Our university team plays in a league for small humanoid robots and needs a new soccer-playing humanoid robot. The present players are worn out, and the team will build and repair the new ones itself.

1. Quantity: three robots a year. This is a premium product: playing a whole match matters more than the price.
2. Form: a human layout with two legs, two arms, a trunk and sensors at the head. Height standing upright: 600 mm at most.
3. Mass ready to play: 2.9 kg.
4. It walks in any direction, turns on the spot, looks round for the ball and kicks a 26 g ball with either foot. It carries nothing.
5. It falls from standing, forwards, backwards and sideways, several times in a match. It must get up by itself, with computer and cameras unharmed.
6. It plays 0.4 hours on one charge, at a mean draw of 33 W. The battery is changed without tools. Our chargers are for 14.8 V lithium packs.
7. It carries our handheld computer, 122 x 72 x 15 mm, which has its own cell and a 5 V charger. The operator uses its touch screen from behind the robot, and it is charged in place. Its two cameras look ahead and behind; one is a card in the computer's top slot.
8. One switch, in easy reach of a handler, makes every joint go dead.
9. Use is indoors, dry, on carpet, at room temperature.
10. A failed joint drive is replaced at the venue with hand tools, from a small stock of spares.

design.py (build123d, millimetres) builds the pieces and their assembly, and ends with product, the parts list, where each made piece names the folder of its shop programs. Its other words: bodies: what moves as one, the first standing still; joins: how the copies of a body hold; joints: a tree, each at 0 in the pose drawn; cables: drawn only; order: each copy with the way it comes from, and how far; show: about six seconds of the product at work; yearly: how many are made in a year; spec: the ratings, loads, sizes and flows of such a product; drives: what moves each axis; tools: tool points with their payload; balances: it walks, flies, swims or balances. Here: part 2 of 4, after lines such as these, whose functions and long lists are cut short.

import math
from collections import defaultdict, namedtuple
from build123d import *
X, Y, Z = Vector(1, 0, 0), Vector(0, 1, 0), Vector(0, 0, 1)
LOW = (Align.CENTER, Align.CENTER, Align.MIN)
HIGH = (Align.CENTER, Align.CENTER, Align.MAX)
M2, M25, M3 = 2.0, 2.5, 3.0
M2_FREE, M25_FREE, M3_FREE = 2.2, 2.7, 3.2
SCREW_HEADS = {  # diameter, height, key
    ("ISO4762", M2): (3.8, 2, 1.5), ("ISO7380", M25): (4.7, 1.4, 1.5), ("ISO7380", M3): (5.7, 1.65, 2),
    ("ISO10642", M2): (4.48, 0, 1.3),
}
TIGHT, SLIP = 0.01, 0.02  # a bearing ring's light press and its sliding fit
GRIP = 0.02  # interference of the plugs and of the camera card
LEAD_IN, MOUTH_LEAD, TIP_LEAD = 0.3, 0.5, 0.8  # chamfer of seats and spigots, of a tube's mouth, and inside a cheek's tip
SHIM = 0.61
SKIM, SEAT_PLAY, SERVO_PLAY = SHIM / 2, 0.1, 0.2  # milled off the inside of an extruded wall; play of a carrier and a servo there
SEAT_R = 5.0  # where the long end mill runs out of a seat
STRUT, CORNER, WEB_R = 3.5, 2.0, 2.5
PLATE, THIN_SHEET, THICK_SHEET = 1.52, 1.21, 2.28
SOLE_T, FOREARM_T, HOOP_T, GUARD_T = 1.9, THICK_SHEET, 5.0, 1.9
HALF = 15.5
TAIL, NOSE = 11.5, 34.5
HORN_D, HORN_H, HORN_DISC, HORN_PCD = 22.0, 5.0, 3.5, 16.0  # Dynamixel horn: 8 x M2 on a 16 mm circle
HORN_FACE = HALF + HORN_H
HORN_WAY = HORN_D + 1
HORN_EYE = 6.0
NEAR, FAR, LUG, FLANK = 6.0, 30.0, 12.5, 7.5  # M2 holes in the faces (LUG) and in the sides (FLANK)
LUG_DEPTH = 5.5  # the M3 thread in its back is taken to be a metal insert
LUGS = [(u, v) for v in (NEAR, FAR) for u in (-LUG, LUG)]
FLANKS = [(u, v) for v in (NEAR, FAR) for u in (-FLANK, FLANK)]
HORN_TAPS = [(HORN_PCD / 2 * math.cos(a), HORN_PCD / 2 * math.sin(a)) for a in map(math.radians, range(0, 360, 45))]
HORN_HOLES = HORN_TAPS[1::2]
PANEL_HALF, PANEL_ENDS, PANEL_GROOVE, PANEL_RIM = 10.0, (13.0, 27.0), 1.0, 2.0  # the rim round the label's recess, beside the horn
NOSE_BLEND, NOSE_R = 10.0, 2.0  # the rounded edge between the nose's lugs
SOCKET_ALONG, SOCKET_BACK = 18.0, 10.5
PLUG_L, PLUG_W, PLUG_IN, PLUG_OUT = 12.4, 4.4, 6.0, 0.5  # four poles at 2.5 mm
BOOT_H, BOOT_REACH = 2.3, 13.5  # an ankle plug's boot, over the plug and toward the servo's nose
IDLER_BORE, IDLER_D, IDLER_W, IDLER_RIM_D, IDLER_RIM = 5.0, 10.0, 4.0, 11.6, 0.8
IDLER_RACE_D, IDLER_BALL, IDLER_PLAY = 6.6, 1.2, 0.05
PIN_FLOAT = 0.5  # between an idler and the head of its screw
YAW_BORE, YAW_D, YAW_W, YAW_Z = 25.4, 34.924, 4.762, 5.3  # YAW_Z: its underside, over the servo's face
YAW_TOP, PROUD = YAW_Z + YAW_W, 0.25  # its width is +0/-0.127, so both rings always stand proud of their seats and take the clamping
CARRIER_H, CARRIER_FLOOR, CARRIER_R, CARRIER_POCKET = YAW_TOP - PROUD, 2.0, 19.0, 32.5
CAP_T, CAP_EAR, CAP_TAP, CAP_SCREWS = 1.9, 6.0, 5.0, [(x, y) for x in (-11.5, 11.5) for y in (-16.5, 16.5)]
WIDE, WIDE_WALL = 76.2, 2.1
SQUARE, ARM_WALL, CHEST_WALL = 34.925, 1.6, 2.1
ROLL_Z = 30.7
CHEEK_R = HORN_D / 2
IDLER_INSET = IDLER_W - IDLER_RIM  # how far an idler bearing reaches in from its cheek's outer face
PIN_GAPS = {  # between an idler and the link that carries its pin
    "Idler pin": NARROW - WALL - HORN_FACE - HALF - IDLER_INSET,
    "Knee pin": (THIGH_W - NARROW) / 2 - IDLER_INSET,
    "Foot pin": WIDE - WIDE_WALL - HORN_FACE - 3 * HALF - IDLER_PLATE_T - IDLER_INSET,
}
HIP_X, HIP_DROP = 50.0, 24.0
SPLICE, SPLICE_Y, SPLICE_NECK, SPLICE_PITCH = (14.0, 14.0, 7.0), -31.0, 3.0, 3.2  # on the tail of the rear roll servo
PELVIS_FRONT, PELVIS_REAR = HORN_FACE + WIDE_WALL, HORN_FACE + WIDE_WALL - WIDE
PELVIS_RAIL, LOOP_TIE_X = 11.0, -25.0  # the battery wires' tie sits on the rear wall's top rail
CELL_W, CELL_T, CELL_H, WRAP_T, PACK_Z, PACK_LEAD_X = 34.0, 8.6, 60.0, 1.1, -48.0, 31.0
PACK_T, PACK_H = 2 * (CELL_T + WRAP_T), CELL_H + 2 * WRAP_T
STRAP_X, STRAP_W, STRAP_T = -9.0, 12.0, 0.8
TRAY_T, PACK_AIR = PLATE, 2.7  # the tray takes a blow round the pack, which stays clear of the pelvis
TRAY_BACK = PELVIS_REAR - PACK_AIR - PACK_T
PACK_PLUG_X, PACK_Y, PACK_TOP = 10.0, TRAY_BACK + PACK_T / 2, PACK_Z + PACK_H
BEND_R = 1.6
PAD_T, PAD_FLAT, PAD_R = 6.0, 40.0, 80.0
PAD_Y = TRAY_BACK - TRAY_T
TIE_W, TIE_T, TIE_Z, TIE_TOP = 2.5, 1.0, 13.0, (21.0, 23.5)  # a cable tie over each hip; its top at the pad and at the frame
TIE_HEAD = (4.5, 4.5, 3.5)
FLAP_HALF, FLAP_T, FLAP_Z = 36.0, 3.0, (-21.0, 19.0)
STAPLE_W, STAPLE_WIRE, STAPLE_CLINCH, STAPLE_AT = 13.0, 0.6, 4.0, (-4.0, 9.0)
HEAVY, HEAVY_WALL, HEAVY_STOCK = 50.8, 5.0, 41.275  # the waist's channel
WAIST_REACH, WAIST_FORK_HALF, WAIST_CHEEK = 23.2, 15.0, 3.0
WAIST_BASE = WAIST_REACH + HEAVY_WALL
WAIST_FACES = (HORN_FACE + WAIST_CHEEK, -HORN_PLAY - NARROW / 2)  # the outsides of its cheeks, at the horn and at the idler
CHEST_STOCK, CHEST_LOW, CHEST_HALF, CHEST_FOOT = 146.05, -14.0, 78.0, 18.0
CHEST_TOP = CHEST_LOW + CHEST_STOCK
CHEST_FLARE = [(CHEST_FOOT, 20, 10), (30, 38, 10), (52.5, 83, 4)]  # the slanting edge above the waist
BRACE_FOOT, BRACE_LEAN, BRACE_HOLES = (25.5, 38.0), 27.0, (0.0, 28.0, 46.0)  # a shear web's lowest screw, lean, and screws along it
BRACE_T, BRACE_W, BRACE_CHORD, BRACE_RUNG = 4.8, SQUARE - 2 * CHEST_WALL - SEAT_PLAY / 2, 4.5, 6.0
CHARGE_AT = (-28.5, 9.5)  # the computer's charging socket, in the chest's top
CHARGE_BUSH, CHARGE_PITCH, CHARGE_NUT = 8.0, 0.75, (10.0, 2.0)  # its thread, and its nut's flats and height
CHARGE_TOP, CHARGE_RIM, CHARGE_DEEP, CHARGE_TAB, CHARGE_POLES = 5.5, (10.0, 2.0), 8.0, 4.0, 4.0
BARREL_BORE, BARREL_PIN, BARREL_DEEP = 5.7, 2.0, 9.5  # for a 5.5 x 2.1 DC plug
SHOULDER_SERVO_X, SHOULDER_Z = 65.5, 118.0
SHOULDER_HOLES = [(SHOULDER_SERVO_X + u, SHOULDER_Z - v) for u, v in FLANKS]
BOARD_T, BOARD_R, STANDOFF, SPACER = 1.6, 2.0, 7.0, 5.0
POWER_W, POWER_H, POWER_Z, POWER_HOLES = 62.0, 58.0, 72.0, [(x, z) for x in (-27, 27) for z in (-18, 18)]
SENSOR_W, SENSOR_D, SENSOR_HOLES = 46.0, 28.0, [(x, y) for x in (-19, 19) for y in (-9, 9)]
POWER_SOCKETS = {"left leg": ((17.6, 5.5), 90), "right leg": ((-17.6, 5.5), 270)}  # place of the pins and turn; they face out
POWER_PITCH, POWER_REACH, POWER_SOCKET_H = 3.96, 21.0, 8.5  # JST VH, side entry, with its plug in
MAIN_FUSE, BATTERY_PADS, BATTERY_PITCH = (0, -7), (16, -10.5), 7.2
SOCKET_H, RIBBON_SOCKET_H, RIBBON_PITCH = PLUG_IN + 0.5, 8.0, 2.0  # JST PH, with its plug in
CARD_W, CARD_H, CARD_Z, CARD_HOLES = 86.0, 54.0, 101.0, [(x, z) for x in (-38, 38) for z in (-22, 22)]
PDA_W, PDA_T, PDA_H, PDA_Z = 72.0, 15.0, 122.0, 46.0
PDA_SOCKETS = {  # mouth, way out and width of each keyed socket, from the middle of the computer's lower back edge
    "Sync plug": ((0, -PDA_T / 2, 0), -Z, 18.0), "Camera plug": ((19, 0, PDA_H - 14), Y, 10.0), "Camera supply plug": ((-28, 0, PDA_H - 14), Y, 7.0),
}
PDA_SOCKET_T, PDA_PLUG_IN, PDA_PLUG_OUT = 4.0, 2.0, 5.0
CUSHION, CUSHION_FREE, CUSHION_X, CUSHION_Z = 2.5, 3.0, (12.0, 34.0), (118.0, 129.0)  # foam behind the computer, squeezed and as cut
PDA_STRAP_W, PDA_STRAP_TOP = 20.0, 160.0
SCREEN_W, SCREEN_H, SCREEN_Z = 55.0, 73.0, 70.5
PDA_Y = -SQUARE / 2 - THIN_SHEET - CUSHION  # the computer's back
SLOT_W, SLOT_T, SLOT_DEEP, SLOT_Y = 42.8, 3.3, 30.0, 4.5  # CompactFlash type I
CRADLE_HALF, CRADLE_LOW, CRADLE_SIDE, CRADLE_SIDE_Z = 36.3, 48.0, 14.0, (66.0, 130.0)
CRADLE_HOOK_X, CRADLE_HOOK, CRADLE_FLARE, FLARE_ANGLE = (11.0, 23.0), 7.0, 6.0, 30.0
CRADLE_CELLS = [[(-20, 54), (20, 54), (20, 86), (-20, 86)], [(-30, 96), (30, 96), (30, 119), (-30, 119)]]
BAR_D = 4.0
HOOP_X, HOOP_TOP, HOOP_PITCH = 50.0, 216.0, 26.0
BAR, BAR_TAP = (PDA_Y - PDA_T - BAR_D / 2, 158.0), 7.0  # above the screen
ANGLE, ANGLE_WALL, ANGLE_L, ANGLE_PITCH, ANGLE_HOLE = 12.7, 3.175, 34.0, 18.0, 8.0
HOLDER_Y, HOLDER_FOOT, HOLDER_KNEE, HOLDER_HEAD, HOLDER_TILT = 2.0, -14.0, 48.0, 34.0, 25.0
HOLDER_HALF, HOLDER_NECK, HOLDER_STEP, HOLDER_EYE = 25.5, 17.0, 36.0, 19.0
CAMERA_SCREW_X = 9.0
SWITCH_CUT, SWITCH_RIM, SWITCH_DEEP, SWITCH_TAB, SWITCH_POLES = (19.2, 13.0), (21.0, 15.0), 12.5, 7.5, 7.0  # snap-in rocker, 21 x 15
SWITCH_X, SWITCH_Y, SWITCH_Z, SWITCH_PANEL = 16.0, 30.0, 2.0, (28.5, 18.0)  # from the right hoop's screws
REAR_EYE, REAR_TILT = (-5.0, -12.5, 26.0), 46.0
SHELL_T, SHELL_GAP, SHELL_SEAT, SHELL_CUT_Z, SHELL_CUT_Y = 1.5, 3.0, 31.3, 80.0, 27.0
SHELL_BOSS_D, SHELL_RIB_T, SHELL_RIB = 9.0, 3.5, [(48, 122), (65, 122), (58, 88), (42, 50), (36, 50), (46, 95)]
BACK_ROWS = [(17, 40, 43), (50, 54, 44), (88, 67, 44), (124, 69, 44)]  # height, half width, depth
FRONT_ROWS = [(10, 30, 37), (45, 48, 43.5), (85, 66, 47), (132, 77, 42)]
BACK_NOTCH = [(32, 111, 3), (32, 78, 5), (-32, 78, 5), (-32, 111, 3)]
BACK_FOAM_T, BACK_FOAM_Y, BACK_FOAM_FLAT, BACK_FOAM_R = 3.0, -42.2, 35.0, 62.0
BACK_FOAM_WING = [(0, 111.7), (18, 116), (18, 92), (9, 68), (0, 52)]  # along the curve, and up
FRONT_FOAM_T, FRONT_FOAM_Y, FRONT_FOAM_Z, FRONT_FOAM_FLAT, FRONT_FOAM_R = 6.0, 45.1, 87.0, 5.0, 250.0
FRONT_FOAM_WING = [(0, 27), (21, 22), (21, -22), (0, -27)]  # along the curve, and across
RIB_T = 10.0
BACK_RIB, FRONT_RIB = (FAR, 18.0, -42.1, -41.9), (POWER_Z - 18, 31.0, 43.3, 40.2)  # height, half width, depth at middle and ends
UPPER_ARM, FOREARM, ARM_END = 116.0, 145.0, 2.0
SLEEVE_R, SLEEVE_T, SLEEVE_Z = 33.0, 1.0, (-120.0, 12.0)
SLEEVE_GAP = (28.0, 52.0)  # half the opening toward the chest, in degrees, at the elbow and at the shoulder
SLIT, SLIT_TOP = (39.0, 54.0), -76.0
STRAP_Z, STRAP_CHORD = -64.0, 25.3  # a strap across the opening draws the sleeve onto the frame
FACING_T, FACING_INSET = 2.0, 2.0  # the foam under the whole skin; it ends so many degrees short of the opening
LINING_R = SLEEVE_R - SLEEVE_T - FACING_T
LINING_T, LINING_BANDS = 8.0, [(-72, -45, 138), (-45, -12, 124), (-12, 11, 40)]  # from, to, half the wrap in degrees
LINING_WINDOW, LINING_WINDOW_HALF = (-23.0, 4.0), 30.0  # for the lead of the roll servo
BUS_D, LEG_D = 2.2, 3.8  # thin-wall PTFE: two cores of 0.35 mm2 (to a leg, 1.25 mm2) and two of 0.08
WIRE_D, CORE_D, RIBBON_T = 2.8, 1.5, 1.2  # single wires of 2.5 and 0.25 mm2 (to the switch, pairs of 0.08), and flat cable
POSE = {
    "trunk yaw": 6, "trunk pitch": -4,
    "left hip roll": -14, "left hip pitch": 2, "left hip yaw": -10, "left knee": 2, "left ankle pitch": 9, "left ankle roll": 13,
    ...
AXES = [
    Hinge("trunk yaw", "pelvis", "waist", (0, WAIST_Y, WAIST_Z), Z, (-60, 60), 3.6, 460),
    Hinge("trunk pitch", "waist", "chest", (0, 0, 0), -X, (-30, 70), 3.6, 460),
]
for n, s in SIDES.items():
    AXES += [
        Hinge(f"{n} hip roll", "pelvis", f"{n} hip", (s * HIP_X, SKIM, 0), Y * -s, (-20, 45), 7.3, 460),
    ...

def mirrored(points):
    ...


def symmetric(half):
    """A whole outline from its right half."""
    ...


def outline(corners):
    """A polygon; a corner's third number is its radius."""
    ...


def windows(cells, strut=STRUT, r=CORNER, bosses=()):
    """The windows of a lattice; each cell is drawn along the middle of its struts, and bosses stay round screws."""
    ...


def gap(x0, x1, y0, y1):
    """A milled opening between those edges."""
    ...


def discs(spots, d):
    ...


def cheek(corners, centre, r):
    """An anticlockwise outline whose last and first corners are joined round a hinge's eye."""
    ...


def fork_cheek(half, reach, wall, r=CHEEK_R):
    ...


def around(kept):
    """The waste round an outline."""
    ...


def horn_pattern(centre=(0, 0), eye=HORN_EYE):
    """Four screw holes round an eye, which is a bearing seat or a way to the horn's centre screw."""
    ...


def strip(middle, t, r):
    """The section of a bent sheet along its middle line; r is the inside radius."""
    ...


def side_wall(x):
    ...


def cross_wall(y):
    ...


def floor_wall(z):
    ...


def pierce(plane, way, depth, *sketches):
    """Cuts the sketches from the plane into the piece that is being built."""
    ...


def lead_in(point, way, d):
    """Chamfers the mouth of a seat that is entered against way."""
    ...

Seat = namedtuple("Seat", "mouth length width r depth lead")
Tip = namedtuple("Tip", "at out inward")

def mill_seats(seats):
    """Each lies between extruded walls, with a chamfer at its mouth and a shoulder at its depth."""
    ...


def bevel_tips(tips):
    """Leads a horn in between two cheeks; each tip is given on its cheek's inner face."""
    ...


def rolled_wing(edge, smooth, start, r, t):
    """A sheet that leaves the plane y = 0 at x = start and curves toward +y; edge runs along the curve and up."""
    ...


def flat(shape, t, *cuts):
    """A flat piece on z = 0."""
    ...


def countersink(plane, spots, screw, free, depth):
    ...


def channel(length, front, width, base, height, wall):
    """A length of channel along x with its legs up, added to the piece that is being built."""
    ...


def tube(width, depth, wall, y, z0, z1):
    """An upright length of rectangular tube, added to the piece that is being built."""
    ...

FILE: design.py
WAIST_FRONT = HORN_FACE + HEAVY_WALL
WAIST_TIPS = [Tip((0, HORN_FACE, CHEEK_R), Z, -Y), Tip((0, WAIST_FRONT - HEAVY + HEAVY_WALL, CHEEK_R), Z, Y)]


def make_waist_fork():
    """Heavy channel with its legs faced thin: the full floor bears the trunk's side moment in a fall"""
    shape = fork_cheek(WAIST_FORK_HALF, WAIST_REACH, HEAVY_WALL)
    with BuildPart() as piece:
        channel(2 * WAIST_FORK_HALF, WAIST_FRONT, HEAVY, -WAIST_BASE, HEAVY_STOCK, HEAVY_WALL)
        for s, face, eye in zip((1, -1), WAIST_FACES, (horn_pattern(), discs([(0, 0)], IDLER_D - TIGHT))):
            pierce(cross_wall(face), Y * s, HEAVY_WALL, gap(-HEAVY, HEAVY, -HEAVY, HEAVY))
            pierce(cross_wall(face), Y * -s, HEAVY_WALL, around(shape), eye)
        lead_in((0, WAIST_FACES[1], 0), -Y, IDLER_D - TIGHT + 2 * LEAD_IN)
        pierce(floor_wall(-WAIST_BASE), Z, HEAVY_WALL, discs([(0, 0)], HORN_EYE))
        countersink(floor_wall(-WAIST_REACH), HORN_HOLES, M2, M2_FREE, HEAVY_WALL)
        bevel_tips(WAIST_TIPS)
    return piece.part


# Chest and head

ANGLE_SCREWS = [(s * (HOOP_X - ANGLE_HOLE), v * ANGLE_PITCH / 2) for s in (-1, 1) for v in (-1, 1)]
HOOP_SCREWS = [(v * HOOP_PITCH / 2, CHEST_TOP + ANGLE_HOLE) for v in (-1, 1)]
POWER_SCREWS = [(x, POWER_Z + z) for x, z in POWER_HOLES]
CARD_SCREWS = [(x, CARD_Z + z) for x, z in CARD_HOLES]
BRACE = Location((BRACE_FOOT[0], 0, BRACE_FOOT[1])) * Rot(0, BRACE_LEAN, 0) * Location(side_wall(0))  # the middle of the right web
BRACE_SCREWS = symmetric([(p.X, p.Z) for p in ((BRACE * Pos(0, along)).position for along in BRACE_HOLES)])
SHELL_SCREWS = SHOULDER_HOLES[:1] + mirrored(SHOULDER_HOLES[:1])
SERVO_SEAT_L, SERVO_SEAT_W, SERVO_SEAT_AT = TAIL + NOSE + SEAT_R + SERVO_PLAY, 2 * HALF + SERVO_PLAY, (NOSE + SEAT_R - TAIL) / 2
CHEST_SEATS = [Seat(Plane((s * x, 0, z), Z, X * s), SERVO_SEAT_L, SERVO_SEAT_W, SEAT_R, x - floor, lead) for s in (-1, 1) for x, z, floor, lead in (
    (CHEST_HALF, SHOULDER_Z - SERVO_SEAT_AT, SHOULDER_SERVO_X - HALF - SERVO_PLAY, LEAD_IN), (FAR, SERVO_SEAT_AT, -1, 0))]


def make_chest_frame():
    """A flat tube lying across, with the three servos in milled seats between its walls"""
    shape = outline(symmetric([(CHEST_FOOT - 3, CHEST_LOW), (CHEST_FOOT - 3, -8, 10), (CHEST_FOOT, 4, 20), *CHEST_FLARE,
                               (CHEST_HALF, 83, 3), (CHEST_HALF, CHEST_TOP)]))
    top = CHEST_TOP - CHEST_WALL - 1
    shoulder = [[(47, 90), (76, 90), (76, 110), (47, 110)], [(47, 114), (76, 114), (76, top), (47, top)]]
    half = [[(27, 54), (33.5, 54), (44, 79), (38, 79), (38, 90), (1, 90)], [(0, 90), (47, 90), (0, top)],
            [(47, 90), (47, 123), (38, 123), (34, top), (0, top)], *shoulder]
    neck = [[(-13, -9), (13, -9), (15.5, 4), (-15.5, 4)], [(-16.25, 8), (16.25, 8), (16.25, 28), (-16.25, 28)],
            symmetric([(16, 37), (25, 54)]), symmetric([(26, 54), (0, 90)])]
    lattice = windows(half + [mirrored(c) for c in half] + neck, bosses=POWER_SCREWS + CARD_SCREWS)
    servo_holes = FLANKS + SHOULDER_HOLES + mirrored(SHOULDER_HOLES)
    with BuildPart() as frame:
        with BuildSketch(Plane.YZ):
            with Locations((0, CHEST_LOW + CHEST_STOCK / 2)):
                Rectangle(SQUARE, CHEST_STOCK)
                Rectangle(SQUARE - 2 * CHEST_WALL, CHEST_STOCK - 2 * CHEST_WALL, mode=Mode.SUBTRACT)
        extrude(amount=CHEST_HALF, both=True)
        pierce(cross_wall(-SQUARE / 2), Y, SQUARE, around(shape), lattice, discs(servo_holes + BRACE_SCREWS, M2_FREE))
        pierce(cross_wall(-SQUARE / 2), Y, CHEST_WALL, discs(POWER_SCREWS, M25_FREE))
        pierce(cross_wall(SQUARE / 2), -Y, CHEST_WALL, discs(CARD_SCREWS, M3_FREE))
        pierce(floor_wall(CHEST_TOP), -Z, CHEST_WALL, discs(SENSOR_HOLES + ANGLE_SCREWS, M25_FREE),
               discs([CHARGE_AT], CHARGE_BUSH + 0.2), *[gap(a, b, -13, 13) for a, b in ((-74, -53), (-14, 14), (26, 37), (53, 74))])
        mill_seats(CHEST_SEATS)
    return frame.part


def make_chest_web():
    """Ties the chest's two walls from the trunk servo up to a shoulder servo; the leg's plug pulls out through its open top"""
    half, inner, rung = BRACE_W / 2, BRACE_W / 2 - BRACE_CHORD, BRACE_RUNG / 2
    low, middle, top = BRACE_HOLES
    shape = outline(symmetric([(half, low - rung), (half, top + rung)]))
    with BuildPart() as web:
        extrude(shape, amount=BRACE_T)
        pierce(Plane.XY, Z, BRACE_T, gap(-inner, inner, low + rung, middle - rung), gap(-inner, inner, middle + rung, top + BRACE_W))
        for s in (-1, 1):
            pierce(side_wall(s * half), X * -s, CAP_TAP, discs([(along, BRACE_T / 2) for along in BRACE_HOLES], M2))
    return web.part


def make_cradle():
    """The computer stands in its two hooks, whose flared lips lead it in, between its side flanges."""
    t = THIN_SHEET
    x, y, shelf, lip = CRADLE_HALF + t / 2, -SQUARE / 2 - t / 2, PDA_Z - t / 2, PDA_Y - PDA_T - 0.1 - t / 2
    flare = Vector(0, CRADLE_FLARE).rotate(Axis.Z, FLARE_ANGLE)
    hook = [(y, PDA_Z + BEND_R + 6), (y, shelf), (lip, shelf), (lip, shelf + CRADLE_HOOK), (lip + flare.X, shelf + CRADLE_HOOK + flare.Y)]
    with BuildPart() as cradle:
        extrude(floor_wall(CRADLE_SIDE_Z[0]) * strip([(-x, y - CRADLE_SIDE), (-x, y), (x, y), (x, y - CRADLE_SIDE)], t, BEND_R),
                amount=CRADLE_SIDE_Z[1] - CRADLE_SIDE_Z[0])
        extrude(cross_wall(-SQUARE / 2) * outline(symmetric([(CRADLE_HALF - 4, CRADLE_LOW, 3), (CRADLE_HALF - 4, CRADLE_SIDE_Z[0])])), amount=t)
        for s in (-1, 1):
            extrude(side_wall(s * CRADLE_HOOK_X[0]) * strip(hook, t, BEND_R), amount=CRADLE_HOOK_X[1] - CRADLE_HOOK_X[0], dir=X * s)
        pierce(cross_wall(-SQUARE / 2), -Y, t, discs(POWER_SCREWS, M25_FREE), windows(CRADLE_CELLS))
    return cradle.part


def make_cradle_lining():
    """Two pads, between the hooks and the cross bar in height, press the computer lightly against both"""
    half = (CUSHION_X[1] - CUSHION_X[0]) / 2
    return flat(gap(-half, half, *CUSHION_Z), CUSHION_FREE)


def make_switch_bracket():
    """Shares the right hoop's screws; x = 0 is the hoop's face and z = 0 the screws' height"""
    t, (reach, high) = THIN_SHEET, SWITCH_PANEL
    with BuildPart() as bracket:
        section = strip([(t / 2, -ANGLE_L / 2), (t / 2, SWITCH_Y - t / 2), (reach, SWITCH_Y - t / 2)], t, BEND_R)
        extrude(floor_wall(SWITCH_Z) * section, amount=high / 2, both=True)
        pierce(Plane.YZ, X, t, discs([(y, 0) for y, _ in HOOP_SCREWS], M3_FREE))
        with BuildSketch(cross_wall(SWITCH_Y)):
            with Locations((SWITCH_X, SWITCH_Z)):
                Rectangle(*SWITCH_CUT)
        extrude(amount=t, mode=Mode.SUBTRACT)
    return bracket.part


def make_hoop_foot():
    """An angle between the chest's top and a head hoop, with its corner on the y axis."""
    with BuildPart() as angle:
        extrude(Plane.XZ * outline([(0, 0), (ANGLE, 0), (ANGLE, ANGLE_WALL), (ANGLE_WALL, ANGLE_WALL), (ANGLE_WALL, ANGLE), (0, ANGLE)]),
                amount=ANGLE_L / 2, both=True)
        pierce(Plane.XY, Z, ANGLE_WALL, discs([(ANGLE_HOLE, v * ANGLE_PITCH / 2) for v in (-1, 1)], M25_FREE))
        pierce(Plane.YZ, X, ANGLE_WALL, discs([(y, ANGLE_HOLE) for y, _ in HOOP_SCREWS], M3))
    return angle.part


def make_head_hoop():
    """Stands 12 beyond the rear lens and 18 beyond the front one, and gives 4 under the 400 N of a fall; the sketch's x is the robot's y."""
    seat = CHEST_TOP + 1
    rim = [(-19, seat, 4), (28, seat, 3), (28, 160, 14), (55, 172, 22), (63, 195, 26), (52, HOOP_TOP, 18),
           (-68, HOOP_TOP, 20), (-86, 191, 30), (-75, 163, 30)]
    window = [(-25, 150, 10), (6, 150, 22), (20, 171, 30), (47, 181, 14), (54, 195, 14), (47, HOOP_TOP - 8, 10), (-62, HOOP_TOP - 8, 14),
              (-74, 190, 20), (-66, 168, 20), (-50, 161, 6), (-43, 164.5, 4), (-34, 163, 4)]  # the last three go round the cross bar's screw
    return flat(outline(rim), HOOP_T, outline(window), discs(HOOP_SCREWS, M3_FREE), discs([BAR], M2_FREE))


def make_cross_bar():
    """Braces the hoops and holds the computer in its cradle."""
    with BuildPart() as bar:
        Cylinder(BAR_D / 2, 2 * HOOP_X)
        for s in (-1, 1):
            pierce(floor_wall(s * HOOP_X), Z * -s, BAR_TAP, discs([(0, 0)], M2))
    return bar.part


HOLDER_SCREWS = [p for p in SENSOR_HOLES if p[1] < 0]
TILT = math.radians(HOLDER_TILT)
HOLDER_PLANE = Plane(origin=(0, HOLDER_Y, HOLDER_KNEE), x_dir=-X, z_dir=(0, math.cos(TILT), -math.sin(TILT)))  # the middle of its leaning head


def make_camera_holder():
    """Stands on the chest and leans forward at the top, so that the front camera sees the feet and the horizon."""
    t = PLATE
    end = HOLDER_PLANE.from_local_coords((0, HOLDER_HEAD, 0))
    with BuildPart() as holder:
        extrude(Plane.YZ * strip([(HOLDER_FOOT, t / 2), (HOLDER_Y, t / 2), (HOLDER_Y, HOLDER_KNEE), (end.Y, end.Z)], t, BEND_R),
                amount=HOLDER_HALF, both=True)
        for s in (-1, 1):
            pierce(cross_wall(-20), Y, 60, outline([(s * HOLDER_NECK, HOLDER_STEP, CORNER), (s * 40, HOLDER_STEP), (s * 40, 100),
                (s * HOLDER_NECK, 100)]))
        pierce(Plane.XY, Z, t, discs(HOLDER_SCREWS, M25_FREE))
        pierce(HOLDER_PLANE.offset(t), -HOLDER_PLANE.z_dir, 2 * t, discs([(s * CAMERA_SCREW_X, HOLDER_EYE) for s in (-1, 1)], M2_FREE))
    return holder.part


def hull(rows, side, fullness, inset):
    """A smooth half body through rows of height, half width and depth, on that side of y = 0."""
    sections = []
    for z, half, deep in rows:
        turns = [math.radians(a) for a in range(0, 181, 10)]
        reach = [(abs(math.cos(a)) ** fullness + math.sin(a) ** fullness) ** (-1 / fullness) for a in turns]
        with BuildSketch(floor_wall(z)) as section:
            with BuildLine():
                edge = Spline([((half - inset) * r * math.cos(a), side * (deep - inset) * r * math.sin(a)) for a, r in zip(turns, reach)])
                Line(edge @ 1, edge @ 0)
            make_face()
        sections.append(section.sketch)
    with BuildPart() as body:
        loft(sections)
    return body.part


def chest_shell(rows, side, fullness, front_view, ribs=()):
    """One half of the trunk's armour; two bosses at its flanks screw into the shoulder servos, and its crown springs onto foam."""
    outer, bosses = hull(rows, side, fullness, 0), SHELL_SCREWS
    rim = [(SHELL_GAP, 0), (60, 0), (60, 140), (SHELL_CUT_Y, 140), (SHELL_CUT_Y, SHELL_CUT_Z, 6), (SHELL_GAP, SHELL_CUT_Z - 10, 6)]
    with BuildPart() as shell:
        add(outer)
        with BuildPart(mode=Mode.SUBTRACT):
            add(hull(rows, side, fullness, SHELL_T))
            for rib in ribs:
                pierce(cross_wall(0), Y * side, 60, outline(rib))
        add(hull(rows, side, fullness, SHELL_RIB_T), mode=Mode.SUBTRACT)
        pierce(side_wall(-100), X, 200, around(outline(rim if side > 0 else mirrored(rim))))
        pierce(cross_wall(0), Y * side, 60, around(outline(front_view)))
        with BuildPart():
            extrude(cross_wall(side * SQUARE / 2) * discs(bosses, SHELL_BOSS_D), amount=40, dir=Y * side)
            add(hull(rows, side, fullness, SHELL_T / 2), mode=Mode.INTERSECT)
        pierce(cross_wall(side * SHELL_SEAT), Y * side, 20, discs(bosses, 4.4))
        pierce(cross_wall(0), Y * side, 60, discs(bosses, M2_FREE + 0.2))
    return shell.part


def make_back_shell():
    """The notch leaves the whole screen free."""
    view = [(-80, 19), (80, 19), (80, 123), *BACK_NOTCH, (-80, 123)]
    return chest_shell(BACK_ROWS, -1, 5, view)


def make_front_shell():
    """A flat rib runs down from each boss; the notch at the waist lets the trunk fold over the pelvis"""
    view = symmetric([(17, 32, 8), (20, 12, 2), (90, 12), (90, 130), (40, 130, 40), (0, 126, 80)])
    return chest_shell(FRONT_ROWS, 1, 3.2, view, (SHELL_RIB, mirrored(SHELL_RIB)))


def make_back_lining():
    """The pale foam under the back shell; it shows along the top edge and the notch."""
    y, half, top, low = BACK_FOAM_Y + BACK_FOAM_T, BACK_FOAM_FLAT, BACK_FOAM_WING[0][1], BACK_FOAM_WING[-1][1]
    hem = BACK_RIB[0] + RIB_T / 2 + 1
    middle = [(-half, top), (-half, low), (-28, hem, 3), (28, hem, 3), (half, low), (half, top), *BACK_NOTCH]
    with BuildPart() as lining:
        add(Pos(0, y, 0) * rolled_wing(BACK_FOAM_WING, False, half, BACK_FOAM_R, BACK_FOAM_T))
        mirror(about=Plane.YZ)
        extrude(cross_wall(y) * outline(middle), amount=BACK_FOAM_T)
    return lining.part


def make_front_lining():
    """Under the front shell's crown, over the controller; it curves along x, which stands upright in the robot"""
    half = FRONT_FOAM_WING[0][1]
    with BuildPart() as lining:
        add(rolled_wing(FRONT_FOAM_WING, False, FRONT_FOAM_FLAT, FRONT_FOAM_R, FRONT_FOAM_T))
        mirror(about=Plane.YZ)
        extrude(Plane.XZ * outline(symmetric([(FRONT_FOAM_FLAT, -half), (FRONT_FOAM_FLAT, half)])), amount=FRONT_FOAM_T)
    return lining.part


def cushion(half, middle, ends):
    """A foam rib between a shell and the frame: it takes a fall, and holds the shell's lower edge in"""
    wall = math.copysign(SQUARE / 2, middle)
    with BuildPart() as rib:
        with BuildSketch():
            with BuildLine():
                ThreePointArc((-half, ends), (0, middle), (half, ends))
                Polyline((half, ends), (half, wall), (-half, wall), (-half, ends))
            make_face()
        extrude(amount=RIB_T, dir=Z)
    return rib.part


def make_back_cushion():
    return cushion(*BACK_RIB[1:])


def make_front_cushion():
    return cushion(*FRONT_RIB[1:])


def bare_board(w, h, holes, *cuts):
    return flat(outline(symmetric([(w / 2, -h / 2, BOARD_R), (w / 2, h / 2, BOARD_R)])), BOARD_T, discs(holes, M25_FREE), *cuts)

BATTERY_POLES = {"plus": (BATTERY_PADS[0] - BATTERY_PITCH / 2, BATTERY_PADS[1]), "minus": (BATTERY_PADS[0] + BATTERY_PITCH / 2, BATTERY_PADS[1])}


def make_power_board():
    """Fuses, the servo rail's two sets of three MOSFETs, 5 V regulator, RS-485 transceiver and the sockets of the five branches"""
    pins = [(x, y + (k - 1.5) * POWER_PITCH) for (x, y), _ in POWER_SOCKETS.values() for k in range(4)]
    clips = [(MAIN_FUSE[0] + u * 1.7, MAIN_FUSE[1] + v * 4.96) for u in (-1, 1) for v in (-1, 1)]  # Keystone 3568 holder
    return bare_board(POWER_W, POWER_H, POWER_HOLES, discs(pins, 1.7), discs(clips, 1.8), discs(BATTERY_POLES.values(), 3.0))


def make_sensor_board():
    """Carries the accelerometer, and the two gyroscopes at right angles"""
    return bare_board(SENSOR_W, SENSOR_D, SENSOR_HOLES)


# Arm

ARM_BORE = SQUARE - 2 * ARM_WALL
ARM_MOUTHS = [Seat(Plane((0, 0, z), X, way), ARM_BORE, ARM_BORE, CORNER, 0, MOUTH_LEAD) for z, way in ((-ARM_END, Z), (ARM_END - UPPER_ARM, -Z))]


def make_arm_frame():
    """The roll servo is screwed into its top and the elbow servo, a quarter turn on, into its bottom"""
    r = SQUARE / 2 - 1.25
    cells = [[(-r, -35), (r, -35), (r, -57)], [(-r, -35), (r, -57), (-r, -81)], [(r, -57), (r, -81), (-r, -81)],
             [(-r, -81), (r, -81), (r, -110), (-r, -110)], [(-13, -14), (13, -14), (13, -28), (-13, -28)]]
    holes = [(u, -v) for u, v in LUGS]

    def upturned(points):
        return [(u, -UPPER_ARM - v) for u, v in points]

    with BuildPart() as frame:
        tube(SQUARE, SQUARE, ARM_WALL, 0, ARM_END - UPPER_ARM, -ARM_END)
        mill_seats(ARM_MOUTHS)
        pierce(cross_wall(-SQUARE / 2), Y, SQUARE, windows(cells), discs([(0, 0)], HORN_WAY), discs(holes, M2_FREE))
        pierce(side_wall(-SQUARE / 2), X, SQUARE, windows([upturned(c) for c in cells]), discs([(0, -UPPER_ARM)], HORN_WAY),
               discs(upturned(holes), M2_FREE))
    return frame.part


def make_forearm():
    """A springy blade with a loop for a hand."""
    tip = -FOREARM
    shape = cheek([(-6.5, tip + 42, 20), (-11, tip + 30, 12), (-8, tip, 7), (8, tip, 7), (11, tip + 30, 12), (6.5, tip + 42, 20)], (0, 0), CHEEK_R)
    return flat(shape, FOREARM_T, horn_pattern(), outline(symmetric([(4.2, tip + 4, 3.5), (6.8, tip + 31, 5.5)])))


def sector(a0, a1):
    """A slice about the arm's axis, between two angles from the outward direction."""
    return outline([(0, 0), *[(60 * math.cos(a), 60 * math.sin(a)) for a in (math.radians(a0 + (a1 - a0) * k / 4) for k in range(5))]])


def sleeve_layer(r, t, inset, *slits):
    """Open toward the chest, and slit in front for the forearm."""
    low, high = SLEEVE_Z
    mouths = [floor_wall(z) * outline([(0, 0), (-40, 40 * math.tan(math.radians(a + inset))), (-40, -40 * math.tan(math.radians(a + inset)))])
              for z, a in zip(SLEEVE_Z, SLEEVE_GAP)]
    with BuildPart() as layer:
        with BuildSketch(floor_wall(low)):
            Circle(r)
            Circle(r - t, mode=Mode.SUBTRACT)
        extrude(amount=high - low)
        loft(mouths, ruled=True, mode=Mode.SUBTRACT)
        pierce(floor_wall(low), Z, SLIT_TOP - low, *[sector(*slit) for slit in slits])
    return layer.part


def make_right_sleeve():
    return sleeve_layer(SLEEVE_R, SLEEVE_T, 0, SLIT)


def make_left_sleeve():
    with BuildPart() as sleeve:
        add(mirror(make_right_sleeve(), Plane.XZ, mode=Mode.PRIVATE))
    return sleeve.part


def make_sleeve_facing():
    """The pale foam that shows at the sleeve's rims; its second slit lets it serve both arms"""
    return sleeve_layer(SLEEVE_R - SLEEVE_T, FACING_T, FACING_INSET, *[(s * (SLIT[0] - FACING_INSET), s * SLIT[1]) for s in (-1, 1)])


def make_sleeve_lining():
    """Foam that the four corners of the arm frame squeeze by a third; its tongue passes between the fork's cheeks."""
    with BuildPart() as lining:
        for low, high, wrap in LINING_BANDS:
            with BuildSketch(floor_wall(low)):
                Circle(LINING_R)
                Circle(LINING_R - LINING_T, mode=Mode.SUBTRACT)
                add(sector(-wrap, wrap), mode=Mode.INTERSECT)
            extrude(amount=high - low)
        pierce(floor_wall(LINING_WINDOW[0]), Z, LINING_WINDOW[1] - LINING_WINDOW[0], sector(-LINING_WINDOW_HALF, LINING_WINDOW_HALF))
    return lining.part


# Bought units

def plug_section(oversize=0, width=PLUG_W, length=PLUG_L):
    """The cut corners key the plug."""
    w, l = (width + oversize) / 2, length / 2
    return outline([(-w, -l), (w - 1, -l), (w, 1 - l), (w, l - 1), (w - 1, l), (-w, l)])


def socket_plane(side):
    return Plane(origin=(side * HALF, SOCKET_ALONG, -SOCKET_BACK), x_dir=Z, z_dir=X * side)


def make_servo_case():
    """Three shells; inside are the motor, a 193:1 spur train, the potentiometer and the driver."""
    def plan(inset):
        return outline(symmetric([(HALF - inset, inset - TAIL, 5), (HALF - inset, NOSE - 3 - inset), (HALF - 3 - inset, NOSE - inset)]))

    def panel(grow):
        return outline(symmetric([(PANEL_HALF + grow, PANEL_ENDS[0] - grow, 1), (PANEL_HALF + grow, PANEL_ENDS[1] + grow, 1)]))

    with BuildPart() as case:
        extrude(plan(0), amount=HALF, both=True)
        chamfer([edge for face in case.faces().filter_by(Axis.Z) for edge in face.edges()], MOUTH_LEAD)
        for z in (-4, 4):
            pierce(floor_wall(z - 0.25), Z, 0.5, around(plan(0.4)))
        pierce(floor_wall(HALF), -Z, 5, discs([(0, 0)], 8))
        with BuildSketch(floor_wall(HALF)):
            add(panel(PANEL_GROOVE))
            add(panel(0), mode=Mode.SUBTRACT)
            add(panel(-PANEL_RIM))
        extrude(amount=-0.4, mode=Mode.SUBTRACT)
        pierce(side_wall(-NOSE_BLEND), X, 2 * NOSE_BLEND, around(outline([(-NOSE, -NOSE), (NOSE, -NOSE), (NOSE, HALF, NOSE_R), (-NOSE, HALF)])))
        pierce(floor_wall(-HALF), Z, LUG_DEPTH, discs([(0, 0)], M3))
        pierce(cross_wall(NOSE), -Y, 1.5, *[outline([(s * 6, 10), (s * 10, 10), (s * 10, 13), (s * 6, 13)]) for s in (-1, 1)])
        for s in (-1, 1):
            pierce(floor_wall(s * HALF), Z * -s, LUG_DEPTH, discs(LUGS, M2))
            pierce(side_wall(s * HALF), X * -s, LUG_DEPTH, discs([(v, u) for u, v in FLANKS], M2))
            pierce(socket_plane(s), X * -s, PLUG_IN, plug_section())
    return case.part


def make_servo_horn():
    disc = HORN_FACE - HORN_DISC
    section = [(0, HALF - 4.9), (3.97, HALF - 4.9), (3.97, HALF + 0.05), (6, HALF + 0.05), (6, disc), (HORN_D / 2, disc), (HORN_D / 2, HORN_FACE),
               (2.8, HORN_FACE), (2.8, HORN_FACE - 2), (2.2, HORN_FACE - 2), (2.2, HORN_FACE - 0.3), (0, HORN_FACE - 0.3)]
    with BuildPart() as horn:
        revolve(Plane.XZ * outline(section), Axis.Z)
        pierce(floor_wall(disc), Z, HORN_DISC, discs(HORN_TAPS, M2))
        with BuildSketch(floor_wall(HORN_FACE)):
            Rectangle(2.8, 0.6)
            Rectangle(0.6, 2.8)
        extrude(amount=-1.4, mode=Mode.SUBTRACT)
    return horn.part


def make_bus_plug():
    with BuildPart() as plug:
        extrude(floor_wall(-PLUG_IN) * plug_section(GRIP), amount=PLUG_IN + PLUG_OUT)
    return plug.part


def make_plug_boot():
    """Folds the four cores flat over an ankle plug and holds them there, lower than the screw heads beside it"""
    return flat(gap(-PLUG_W / 2, PLUG_W / 2, -PLUG_L / 2, BOOT_REACH), BOOT_H)


def make_leg_splice():
    """The leg's lead comes in at the neck and is soldered to four bus leads, which leave at the side"""
    with BuildPart() as splice:
        Box(*SPLICE, align=LOW)
        fillet(splice.edges().group_by(Axis.Z)[-1], 2)
        Cylinder(LEG_D / 2 + 1, SPLICE[2] + SPLICE_NECK, align=LOW)
    return splice.part


def make_bus_socket():
    with BuildPart() as socket:
        Box(PLUG_W + 1, PLUG_L + 1, SOCKET_H, align=LOW)
        pierce(floor_wall(SOCKET_H), -Z, PLUG_IN, plug_section())
    return socket.part


def make_power_socket():
    """A leg's keyed and latched socket with its plug in; the pins lie on the x axis, and the lead leaves toward -y."""
    with BuildPart() as socket:
        extrude(outline(symmetric([(2 * POWER_PITCH, -POWER_REACH), (2 * POWER_PITCH, -4)])), amount=POWER_SOCKET_H)
        extrude(outline(symmetric([(6.5, -4), (6.5, 0.6)])), amount=4.8)
        extrude(outline(symmetric([(2.6, -17), (2.6, -6)])), amount=POWER_SOCKET_H + 2)
    return socket.part


def make_ribbon_socket(poles):
    """A keyed socket with its plug in; no two leads have the same number of poles."""
    half = RIBBON_PITCH * (poles + 1) / 2
    return flat(outline(symmetric([(half, -2.2), (half, 2.2), (half - 2.5, 2.2), (half - 2.5, 1.6)])), RIBBON_SOCKET_H)


def ring(bore, d, z0, z1, edge=0.15):
    with BuildPart() as piece:
        revolve(Plane.XZ * outline([(bore / 2, z0, edge), (d / 2, z0, edge), (d / 2, z1, edge), (bore / 2, z1, edge)]), Axis.Z)
    return piece.part


def make_idler_outer():
    r, rim, bore = IDLER_D / 2, IDLER_RIM_D / 2, IDLER_RACE_D / 2 + IDLER_PLAY
    with BuildPart() as outer:
        revolve(Plane.XZ * outline([(bore, 0), (r, 0, 0.15), (r, IDLER_INSET), (rim, IDLER_INSET), (rim, IDLER_W), (bore, IDLER_W)]), Axis.Z)
        with Locations((0, 0, IDLER_W / 2)):
            Cylinder(bore + IDLER_BALL / 2, IDLER_BALL + 2 * IDLER_PLAY, mode=Mode.SUBTRACT)
    return outer.part


def make_idler_inner():
    with BuildPart() as inner:
        add(ring(IDLER_BORE, IDLER_RACE_D, 0, IDLER_W))
        add(ring(IDLER_RACE_D - IDLER_BALL, IDLER_RACE_D + IDLER_BALL, (IDLER_W - IDLER_BALL) / 2, (IDLER_W + IDLER_BALL) / 2))
    return inner.part


def pda_socket(name):
    mouth, way, _ = PDA_SOCKETS[name]
    return Plane(origin=mouth, x_dir=way.cross(X), z_dir=way)


def make_computer():
    """Built about the middle of its bottom edge, with its back on y = 0; the aerial is in the raised corner."""
    def plan(inset):
        return outline(symmetric([(PDA_W / 2 - inset, inset, 9), (PDA_W / 2 - inset, PDA_H - inset, 6)]))

    with BuildPart() as aerial:
        with Locations((6.3 - PDA_W / 2, -PDA_T / 2, PDA_H - 4)):
            Box(12, PDA_T - 2, 13)
        fillet(aerial.edges(), 3)
    with BuildPart() as computer:
        extrude(Plane.XZ * plan(0), amount=PDA_T)
        fillet([e for f in computer.faces().filter_by(Axis.Y) for e in f.edges()], 2.5)
        pierce(cross_wall(4 - PDA_T), Y, 0.5, around(plan(0.4)))
        add(aerial.part)
        pierce(cross_wall(-PDA_T), Y, 1, outline(symmetric([(SCREEN_W / 2, SCREEN_Z - SCREEN_H / 2), (SCREEN_W / 2, SCREEN_Z + SCREEN_H / 2)])))
        pierce(cross_wall(-PDA_T), Y, 0.5, discs([(x, 18) for x in (-26, -16, 16, 26)], 6), discs([(0, 18)], 15))
        pierce(floor_wall(PDA_H), -Z, SLOT_DEEP, slot_section())
        for name, (_, way, width) in PDA_SOCKETS.items():
            pierce(pda_socket(name), -way, PDA_PLUG_IN, plug_section(0, PDA_SOCKET_T, width))
    return computer.part


def make_pda_plug(name):
    width = PDA_SOCKETS[name][2]
    with BuildPart() as plug:
        extrude(plug_section(GRIP, PDA_SOCKET_T, width), amount=-PDA_PLUG_IN)
        Box(PDA_SOCKET_T + 2, width + 2, PDA_PLUG_OUT, align=LOW)
    return plug.part


def make_computer_strap():
    """Stuck to the cradle; it hooks onto a patch on the computer's back and keeps it from sliding up"""
    cradle, top = -SQUARE / 2 - THIN_SHEET, CRADLE_SIDE_Z[1]
    front = [(cradle, CUSHION_Z[0]), (cradle, top), (PDA_Y + STRAP_T, top + 5), (PDA_Y + STRAP_T, PDA_STRAP_TOP)]
    with BuildPart() as strap:
        extrude(Plane.YZ * outline(front + [(y - STRAP_T, z) for y, z in front[::-1]]), amount=PDA_STRAP_W / 2, both=True)
    return strap.part


def slot_section(oversize=0):
    return outline(symmetric([((SLOT_W + oversize) / 2, v * SLOT_T / 2 - SLOT_Y) for v in (-1, 1)]))


def make_screen():
    return flat(outline(symmetric([(SCREEN_W / 2, -SCREEN_H / 2), (SCREEN_W / 2, SCREEN_H / 2)])), 0.5)


def make_rear_camera():
    """A CompactFlash card with a swivel head and an ultra-wide lens; z = 0 is the computer's top."""
    tilt = math.radians(REAR_TILT)
    eye = Plane(origin=REAR_EYE, x_dir=X, z_dir=(0, -math.cos(tilt), -math.sin(tilt)))
    lens = [(0, -8), (12, -8), (16, -3), (16, 7), (17, 8), (17, 16), (15, 17), (15, 20), (15.5, 21), (15.5, 34), (14, 37), (12.5, 37),
            (12.5, 35), (7, 36.3), (0, 36.8)]
    with BuildPart() as camera:
        extrude(slot_section(GRIP), amount=-SLOT_DEEP)
        extrude(cross_wall(2) * outline([(23, 0), (23, 10, 6), (6, 38, 8), (-18, 38, 8), (-23, 14, 6), (-23, 0)]), amount=11)
        revolve(Plane(eye.origin, x_dir=X, z_dir=-eye.y_dir) * outline(lens), Axis(eye.origin, eye.z_dir))
    return camera.part


def make_front_camera():
    """The computer's own module behind a wide-angle converter, looking along z."""
    with BuildPart() as camera:
        extrude(outline(symmetric([(13, -12, 2), (13, 12, 2)])), amount=9)
        revolve(Plane.XZ * outline([(0, 9), (8, 9), (8, 15), (12, 21), (12, 30), (10.5, 30), (10.5, 28.5), (0, 29.7)]), Axis.Z)
        pierce(Plane.XY, Z, LUG_DEPTH, discs([(s * CAMERA_SCREW_X, 0) for s in (-1, 1)], M2))
    return camera.part


def make_camera_adapter():
    """The flex and plug of the front camera's extension, on the back of the holder."""
    with BuildPart() as adapter:
        extrude(outline([(-12, 5, 1), (14, 5), (14, -20, 1), (25, -20, 1), (25, 14, 1), (-12, 14, 1)]), amount=1)
        extrude(outline([(-3, 6, 2), (11, 6, 2), (11, 16, 2), (-3, 16, 2)]), amount=5)
        extrude(outline([(15, 7), (24, 7), (24, 13), (15, 13)]), amount=3)
    return adapter.part


def make_controller():
    """Card with the HCS12, its crystal, the RS-232 driver and pads for three sockets"""
    with BuildPart() as card:
        extrude(outline(symmetric([(CARD_W / 2, -CARD_H / 2, 2), (CARD_W / 2, CARD_H / 2, 2)])), amount=BOARD_T)
        pierce(Plane.XY, Z, BOARD_T, discs(CARD_HOLES, M3_FREE))
        for x, y, w, h, high in ((0, 0, 20, 20, 1.6), (-22, 4, 11, 4.5, 4), (22, 2, 10, 7, 2), (0, 20, 14, 6, 6), (-22, -14, 8, 8, 6)):
            with Locations((x, y, BOARD_T)):
                Box(w, h, high, align=LOW)
    return card.part


def make_gyro():
    """A gyroscope chip on a small board that stands on its pins"""
    with BuildPart() as gyro:
        Box(15, 2.5, 2.5, align=LOW)
        with Locations((0, 0, 2.5)):
            Box(17, 1.2, 12, align=LOW)
        with Locations((0, 2.1, 6)):
            Box(7, 3, 7, align=LOW)
    return gyro.part


def make_cells():
    """Four pouches, two beside each other and two deep."""
    with BuildPart() as cells:
        Box(2 * CELL_W, 2 * CELL_T, CELL_H, align=LOW)
        fillet(cells.edges(), BEND_R - WRAP_T)
    return cells.part


def make_battery_wrap():
    """The pack's padded sleeve, closed all round but for its two leads"""
    with BuildPart() as wrap:
        Box(2 * (CELL_W + WRAP_T), PACK_T, PACK_H, align=LOW)
        fillet(wrap.edges(), BEND_R)
        with Locations((0, 0, WRAP_T)):
            add(make_cells(), mode=Mode.SUBTRACT)
        pierce(floor_wall(PACK_H), -Z, WRAP_T, discs([(PACK_LEAD_X, v * CELL_T / 2) for v in (-1, 1)], 3))
    return wrap.part


def make_battery_strap():
    """Round the pack and through the tray's slot"""
    rear, front, low = TRAY_BACK - TRAY_T, TRAY_BACK + PACK_T, PACK_Z - TRAY_T
    with BuildPart() as strap:
        with BuildSketch(Plane.YZ):
            held = outline([(rear, low, BEND_R + TRAY_T), (front, low), (front, PACK_TOP), (rear, PACK_TOP)])
            offset(held, amount=STRAP_T)
            add(held, mode=Mode.SUBTRACT)
        extrude(amount=STRAP_W / 2, both=True)
    return strap.part


def make_cable_tie():
    """Through the pad and the pelvis frame, and over the top of both."""
    rear, front, low = PAD_Y + PAD_R - math.sqrt((PAD_R + PAD_T) ** 2 - (HIP_X - PAD_FLAT) ** 2), PELVIS_REAR + WIDE_WALL, TIE_Z + TIE_T / 2
    with BuildPart() as tie:
        with BuildSketch(Plane.YZ):
            held = outline([(rear, low), (front, low), (front, TIE_TOP[1]), (PELVIS_REAR, TIE_TOP[1]), (rear, TIE_TOP[0])])
            offset(held, amount=TIE_T)
            add(held, mode=Mode.SUBTRACT)
        extrude(amount=TIE_W / 2, both=True)
        with Locations((0, PAD_Y + 12, TIE_TOP[1] - 0.5)):
            Box(*TIE_HEAD, align=LOW)
    return tie.part


def wire_tie(deep, wide):
    """Round a bar of that section and both battery wires, which lie side by side on its face at x = 0."""
    wire = WIRE_D + 0.2
    with BuildPart() as tie:
        with BuildSketch():
            held = outline([(-deep, -wide / 2), (0, -wire), (wire, -wire, 1), (wire, wire, 1), (0, wire), (-deep, wide / 2)])
            offset(held, amount=TIE_T)
            add(held, mode=Mode.SUBTRACT)
        extrude(amount=TIE_W / 2, both=True)
        with Locations(side_wall(wire)):
            Box(*TIE_HEAD, align=LOW)
    return tie.part


def make_lead_tie():
    """On the left web's lowest rung, so that the wires' solder joints take no pull"""
    return wire_tie(BRACE_T, BRACE_RUNG)


def make_loop_tie():
    """On the pelvis's top rail: the wires' loop starts here, clear of the fork, and their plug takes no pull."""
    return wire_tie(PELVIS_RAIL, WIDE_WALL)


def make_knee_tie():
    """Keeps the cores of the ankle's lead together where they pass the knee."""
    with BuildPart() as tie:
        add(ring(BUS_D, BUS_D + 2 * TIE_T, -TIE_W / 2, TIE_W / 2))
        with Locations(side_wall(BUS_D / 2 + TIE_T / 2)):
            Box(*TIE_HEAD, align=LOW)
    return tie.part


def make_staple():
    """Its crown lies on z = 0; its legs go down through flap and pad, and are clinched into the pad's far side."""
    x, w = (STAPLE_W - STAPLE_WIRE) / 2, STAPLE_WIRE
    far = w - FLAP_T - PAD_T
    with BuildPart() as staple:
        extrude(Plane.XZ * strip(symmetric([(x - STAPLE_CLINCH, far), (x, far), (x, w / 2)]), w, w / 2), amount=w / 2, both=True)
    return staple.part


def make_battery_plug():
    """A mated pair of keyed two-pole housings, lying on a pad on the pack."""
    with BuildPart() as plug:
        Box(24, 9, 7, align=LOW)
        with Locations((0, 0, 7)):
            Box(10, 9, 7, align=LOW)
        with Locations((-4, 0, 14)):
            Box(18, 4, 1.5, align=LOW)
    return plug.part


def make_main_switch():
    """Its rim seats on the panel at z = 0, and a wedge at each end snaps behind it."""
    end, across = SWITCH_CUT[0] / 2, SWITCH_CUT[1] - 0.3
    with BuildPart() as switch:
        Box(*SWITCH_RIM, 2, align=LOW)
        Box(2 * end - 0.3, across, SWITCH_DEEP, align=HIGH)
        extrude(Plane.XZ * outline([(-8.3, 2), (8.3, 2), (8.3, 5), (0, 2.4), (-8.3, 2.2)]), amount=5, both=True)
        extrude(Plane.XZ * outline(symmetric([(end - 0.2, -8), (end + 0.4, -THIN_SHEET)])), amount=3, both=True)
        with Locations(*[(u * SWITCH_POLES / 2, v * 2.8, -SWITCH_DEEP) for u in (-1, 1) for v in (-1, 1)]):  # two poles, side by side
            Box(0.8, 4.8, SWITCH_TAB, align=HIGH)
    return switch.part


def make_charging_socket():
    """Its rim seats under the chest's top at z = 0; the charger plugs in from above, between the left hoop and the camera holder"""
    (rim, thick), r, floor, tip = CHARGE_RIM, CHARGE_BUSH / 2, CHARGE_TOP - BARREL_DEEP, CHARGE_TOP - 1.5
    section = [(0, -CHARGE_DEEP), (r, -CHARGE_DEEP), (r, -thick), (rim / 2, -thick), (rim / 2, 0), (r, 0), (r, CHARGE_TOP),
               (BARREL_BORE / 2, CHARGE_TOP), (BARREL_BORE / 2, floor), (BARREL_PIN / 2, floor), (BARREL_PIN / 2, tip, 0.8), (0, tip)]
    with BuildPart() as socket:
        revolve(Plane.XZ * outline(section), Axis.Z)
        with Locations(*[(v * CHARGE_POLES / 2, 0, -CHARGE_DEEP) for v in (-1, 1)]):
            Box(0.5, 2.5, CHARGE_TAB, align=HIGH)
    return socket.part


def make_main_fuse():
    """A mini blade fuse in its holder; it pulls out through the chest's middle window"""
    with BuildPart() as fuse:
        Box(16, 6.7, 7.5, align=LOW)
        Box(10.9, 3.8, 16.5, align=LOW)
    return fuse.part


def make_sleeve_strap():
    """Hook-and-loop tape, drawn tight across the sleeve's opening"""
    with BuildPart() as strap:
        for grow, mode in ((STRAP_T, Mode.ADD), (0, Mode.SUBTRACT)):
            with BuildSketch(floor_wall(STRAP_Z)):
                Circle(SLEEVE_R + grow)
                add(outline([(-STRAP_CHORD - grow, -40), (-10, -40), (-10, 40), (-STRAP_CHORD - grow, 40)]), mode=Mode.INTERSECT)
            extrude(amount=STRAP_W, mode=mode)
    return strap.part


def hexagon(af):
    with BuildSketch() as sketch:
        RegularPolygon(af / 2, 6, major_radius=False)
    return sketch.sketch


def make_screw(standard, d, length):
    """Cap, button and countersunk heads, each with its hexagon socket."""
    head, high, key = SCREW_HEADS[standard, d]
    crown = {
        "ISO4762": [(d / 2, 0), (head / 2, 0), (head / 2, high)],
        "ISO7380": [(d / 2, 0), (head / 2, 0), (head / 2, 0.3), (head * 0.4, high * 0.7), (head / 4, high)],
        "ISO10642": [(d / 2, (d - head) / 2), (head / 2, 0)],
    }[standard]
    with BuildPart() as screw:
        revolve(Plane.XZ * outline([(0, -length), (d / 2, -length), *crown, (0, high)]), Axis.Z)
        pierce(floor_wall(high), -Z, 0.4 * d, hexagon(key))
    return screw.part


def make_nut(d, af, high):
    return flat(hexagon(af), high, discs([(0, 0)], d))


# Where each copy sits, what holds it, and the order of assembly

def frames(pose):
    """Each link's frame at those joint angles, with the left sole on the floor."""
    links = {"pelvis": Location()}
    for a in AXES:
        links[a.moves] = links[a.on] * Location(a.at) * Location((0, 0, 0), a.way, pose.get(a.name, 0))
    ground = Pos(0, 0, ROLL_Z) * links["left foot"].inverse()
    return {name: ground * place for name, place in links.items()}


UPRIGHT, POSED = frames({}), frames(POSE)
PLACES, BODIES, JOINS, ORDER, DRIVEN, PLUGS = defaultdict(list), {link: [] for link in POSED}, [], [], defaultdict(list), {}
Servo = namedtuple("Servo", "name parts link turns place")
SCREWS = {f"{kind} M{d:g}x{length}": (standard, d, length) for kind, standard, d, lengths in (
    ("Cap screw", "ISO4762", M2, (4, 6, 8, 10, 14, 20)), ("Button screw", "ISO7380", M25, (5, 6, 8)),
    ("Button screw", "ISO7380", M3, (8, 10, 12, 16)), ("Flat screw", "ISO10642", M2, (6, 8, 16))) for length in lengths}


def place_at(origin, z=Z, x=None):
    return Location(Plane(origin=origin, x_dir=x, z_dir=z))


def point(link, p):
    return [round(v, 3) for v in (POSED[link] * Pos(*p)).position]


def direction(link, way):
    return [round(v, 5) for v in ((POSED[link] * Pos(*way)).position - POSED[link].position).normalized()]


def put(piece, link, place=Location(), body=None):
    """Adds a copy at that place in a link's frame; it moves with body, if that is the next link."""
    body = body or link
    PLACES[piece].append(POSED[body] * UPRIGHT[body].inverse() * UPRIGHT[link] * place)
    BODIES[body].append(f"{piece}-{len(PLACES[piece])}")
    return BODIES[body][-1]


def step(copies, link, way, travel=80):
    return {"put": [copies] if isinstance(copies, str) else list(copies), "from": direction(link, way), "travel": travel}


def group(name, first, *steps):
    """What is built aside, before it goes into the robot."""
    ORDER.append({"group": name, "steps": [{"put": [first] if isinstance(first, str) else list(first)}, *steps]})
    return "@" + name


def fasten(piece, link, plane, spots, way, body=None):
    """Screws or nuts at those spots on a face; way points out of it."""
    return step([put(piece, link, place_at(plane.from_local_coords(p), way), body) for p in spots], link, way, 30)


def servo(name, joint, link, turns, centre, out, nose):
    """A servo with its case on link and its horn, which points along out, on turns."""
    size, place = "Arm servo" if "shoulder" in joint or "elbow" in joint else "Servo", place_at(centre, out, nose.cross(out))
    parts = [put(f"{size} case", link, place), put(f"{size} horn", link, place, turns)]
    DRIVEN[joint] += parts
    return Servo(name, parts, link, turns, place)


def horn_screws(unit, grip, length=6):
    face = Plane(unit.place).offset(HORN_FACE + grip)
    return fasten(f"Cap screw M2x{length}", unit.link, face, HORN_HOLES, face.z_dir, unit.turns)


def disc_and_screws(unit, grip):
    face = Plane(unit.place).offset(HORN_FACE + grip)
    return step(put("Horn disc", unit.link, Location(face), unit.turns), unit.link, face.z_dir, 20), horn_screws(unit, grip + THIN_SHEET)


def shim_and_screws(unit, way):
    """The second horn of a pair; its shim slides in from that way."""
    shim = put("Horn shim", unit.link, unit.place * Pos(0, 0, HORN_FACE), unit.turns)
    return step(shim, unit.turns, way, 150), horn_screws(unit, SHIM + WIDE_WALL - SKIM)


def lug_screws(unit, grip=0):
    """Where nothing is held, short screws keep the case shut."""
    face = Plane(unit.place).offset(HALF + grip)
    return fasten("Cap screw M2x6" if grip else "Cap screw M2x4", unit.link, face, LUGS, face.z_dir)


def plug(unit, way, role):
    """A lead's plug in the socket on that side of a servo."""
    case = Plane(unit.place)
    place = unit.place * Location(socket_plane(round(case.x_dir.dot(way))))
    name = put("Bus plug", unit.link, place)
    JOINS.append([name, unit.parts[0], "press"])
    PLUGS[f"{unit.name} {role}"] = (unit.link, (place * Pos(0, 0, PLUG_OUT)).position, way)
    return step(name, unit.link, way, 30)


def angled_plug(unit, way, role):
    """A plug with a boot, which its lead leaves toward the servo's nose."""
    first, nose = plug(unit, way, role), Plane(unit.place).y_dir
    back = PLUGS[f"{unit.name} {role}"][1]
    boot = put("Plug boot", unit.link, place_at(back, way, nose.cross(way)))
    JOINS.append([boot, first["put"][0], "glue"])
    PLUGS[f"{unit.name} {role}"] = (unit.link, back + way * BOOT_H / 2 + nose * BOOT_REACH, nose)
    return first, step(boot, unit.link, way, 30)


def idler(cheeks, pin, link, other, face, out, length):
    """A flanged bearing pressed into the fork's cheek at face; then its pin, and the screw that holds the pin to the other link."""
    seat = place_at(Vector(face) - out * IDLER_INSET, out)
    rings = [put("Idler outer ring", link, seat), put("Idler inner ring", link, seat, other)]
    sleeve = put(pin, link, seat * Pos(0, 0, -PIN_GAPS[pin]), other)
    JOINS.append([rings[0], cheeks, "press"])
    screw = put(f"Button screw M3x{length}", link, seat * Pos(0, 0, IDLER_W + PIN_FLOAT), other)
    return step(rings, link, out, 20), [step(sleeve, link, out, 20), step(screw, link, out, 30)]


def yaw_unit(name, unit, piece, *plugs):
    """A yaw servo under its carrier; hub and bearing go in as one, and come out again when the cap is off."""
    link, face = unit.link, unit.place * Pos(0, 0, HALF)
    block, top = put(piece, link, face), face * Pos(0, 0, YAW_TOP)
    rings = [put("Yaw outer ring", link, face * Pos(0, 0, YAW_Z)), put("Yaw inner ring", link, face * Pos(0, 0, YAW_Z), unit.turns)]
    hub = put("Yaw hub", link, face, unit.turns)
    JOINS.append([rings[1], hub, "press"])
    return group(name, unit.parts, *plugs, step(block, link, Z, 30), lug_screws(unit, CARRIER_FLOOR),
                 step(put("Horn shim", link, face * Pos(0, 0, HORN_H), unit.turns), link, Z, 20),
                 step(group(f"{name} bearing", hub, step(rings, link, Z, 20)), link, Z, 20),
                 step(put("Bearing cap", link, top), link, Z, 20), fasten("Flat screw M2x6", link, Plane(top).offset(CAP_T), CAP_SCREWS, Z),
                 step(put("Hub washer", link, top, unit.turns), link, Z, 20))
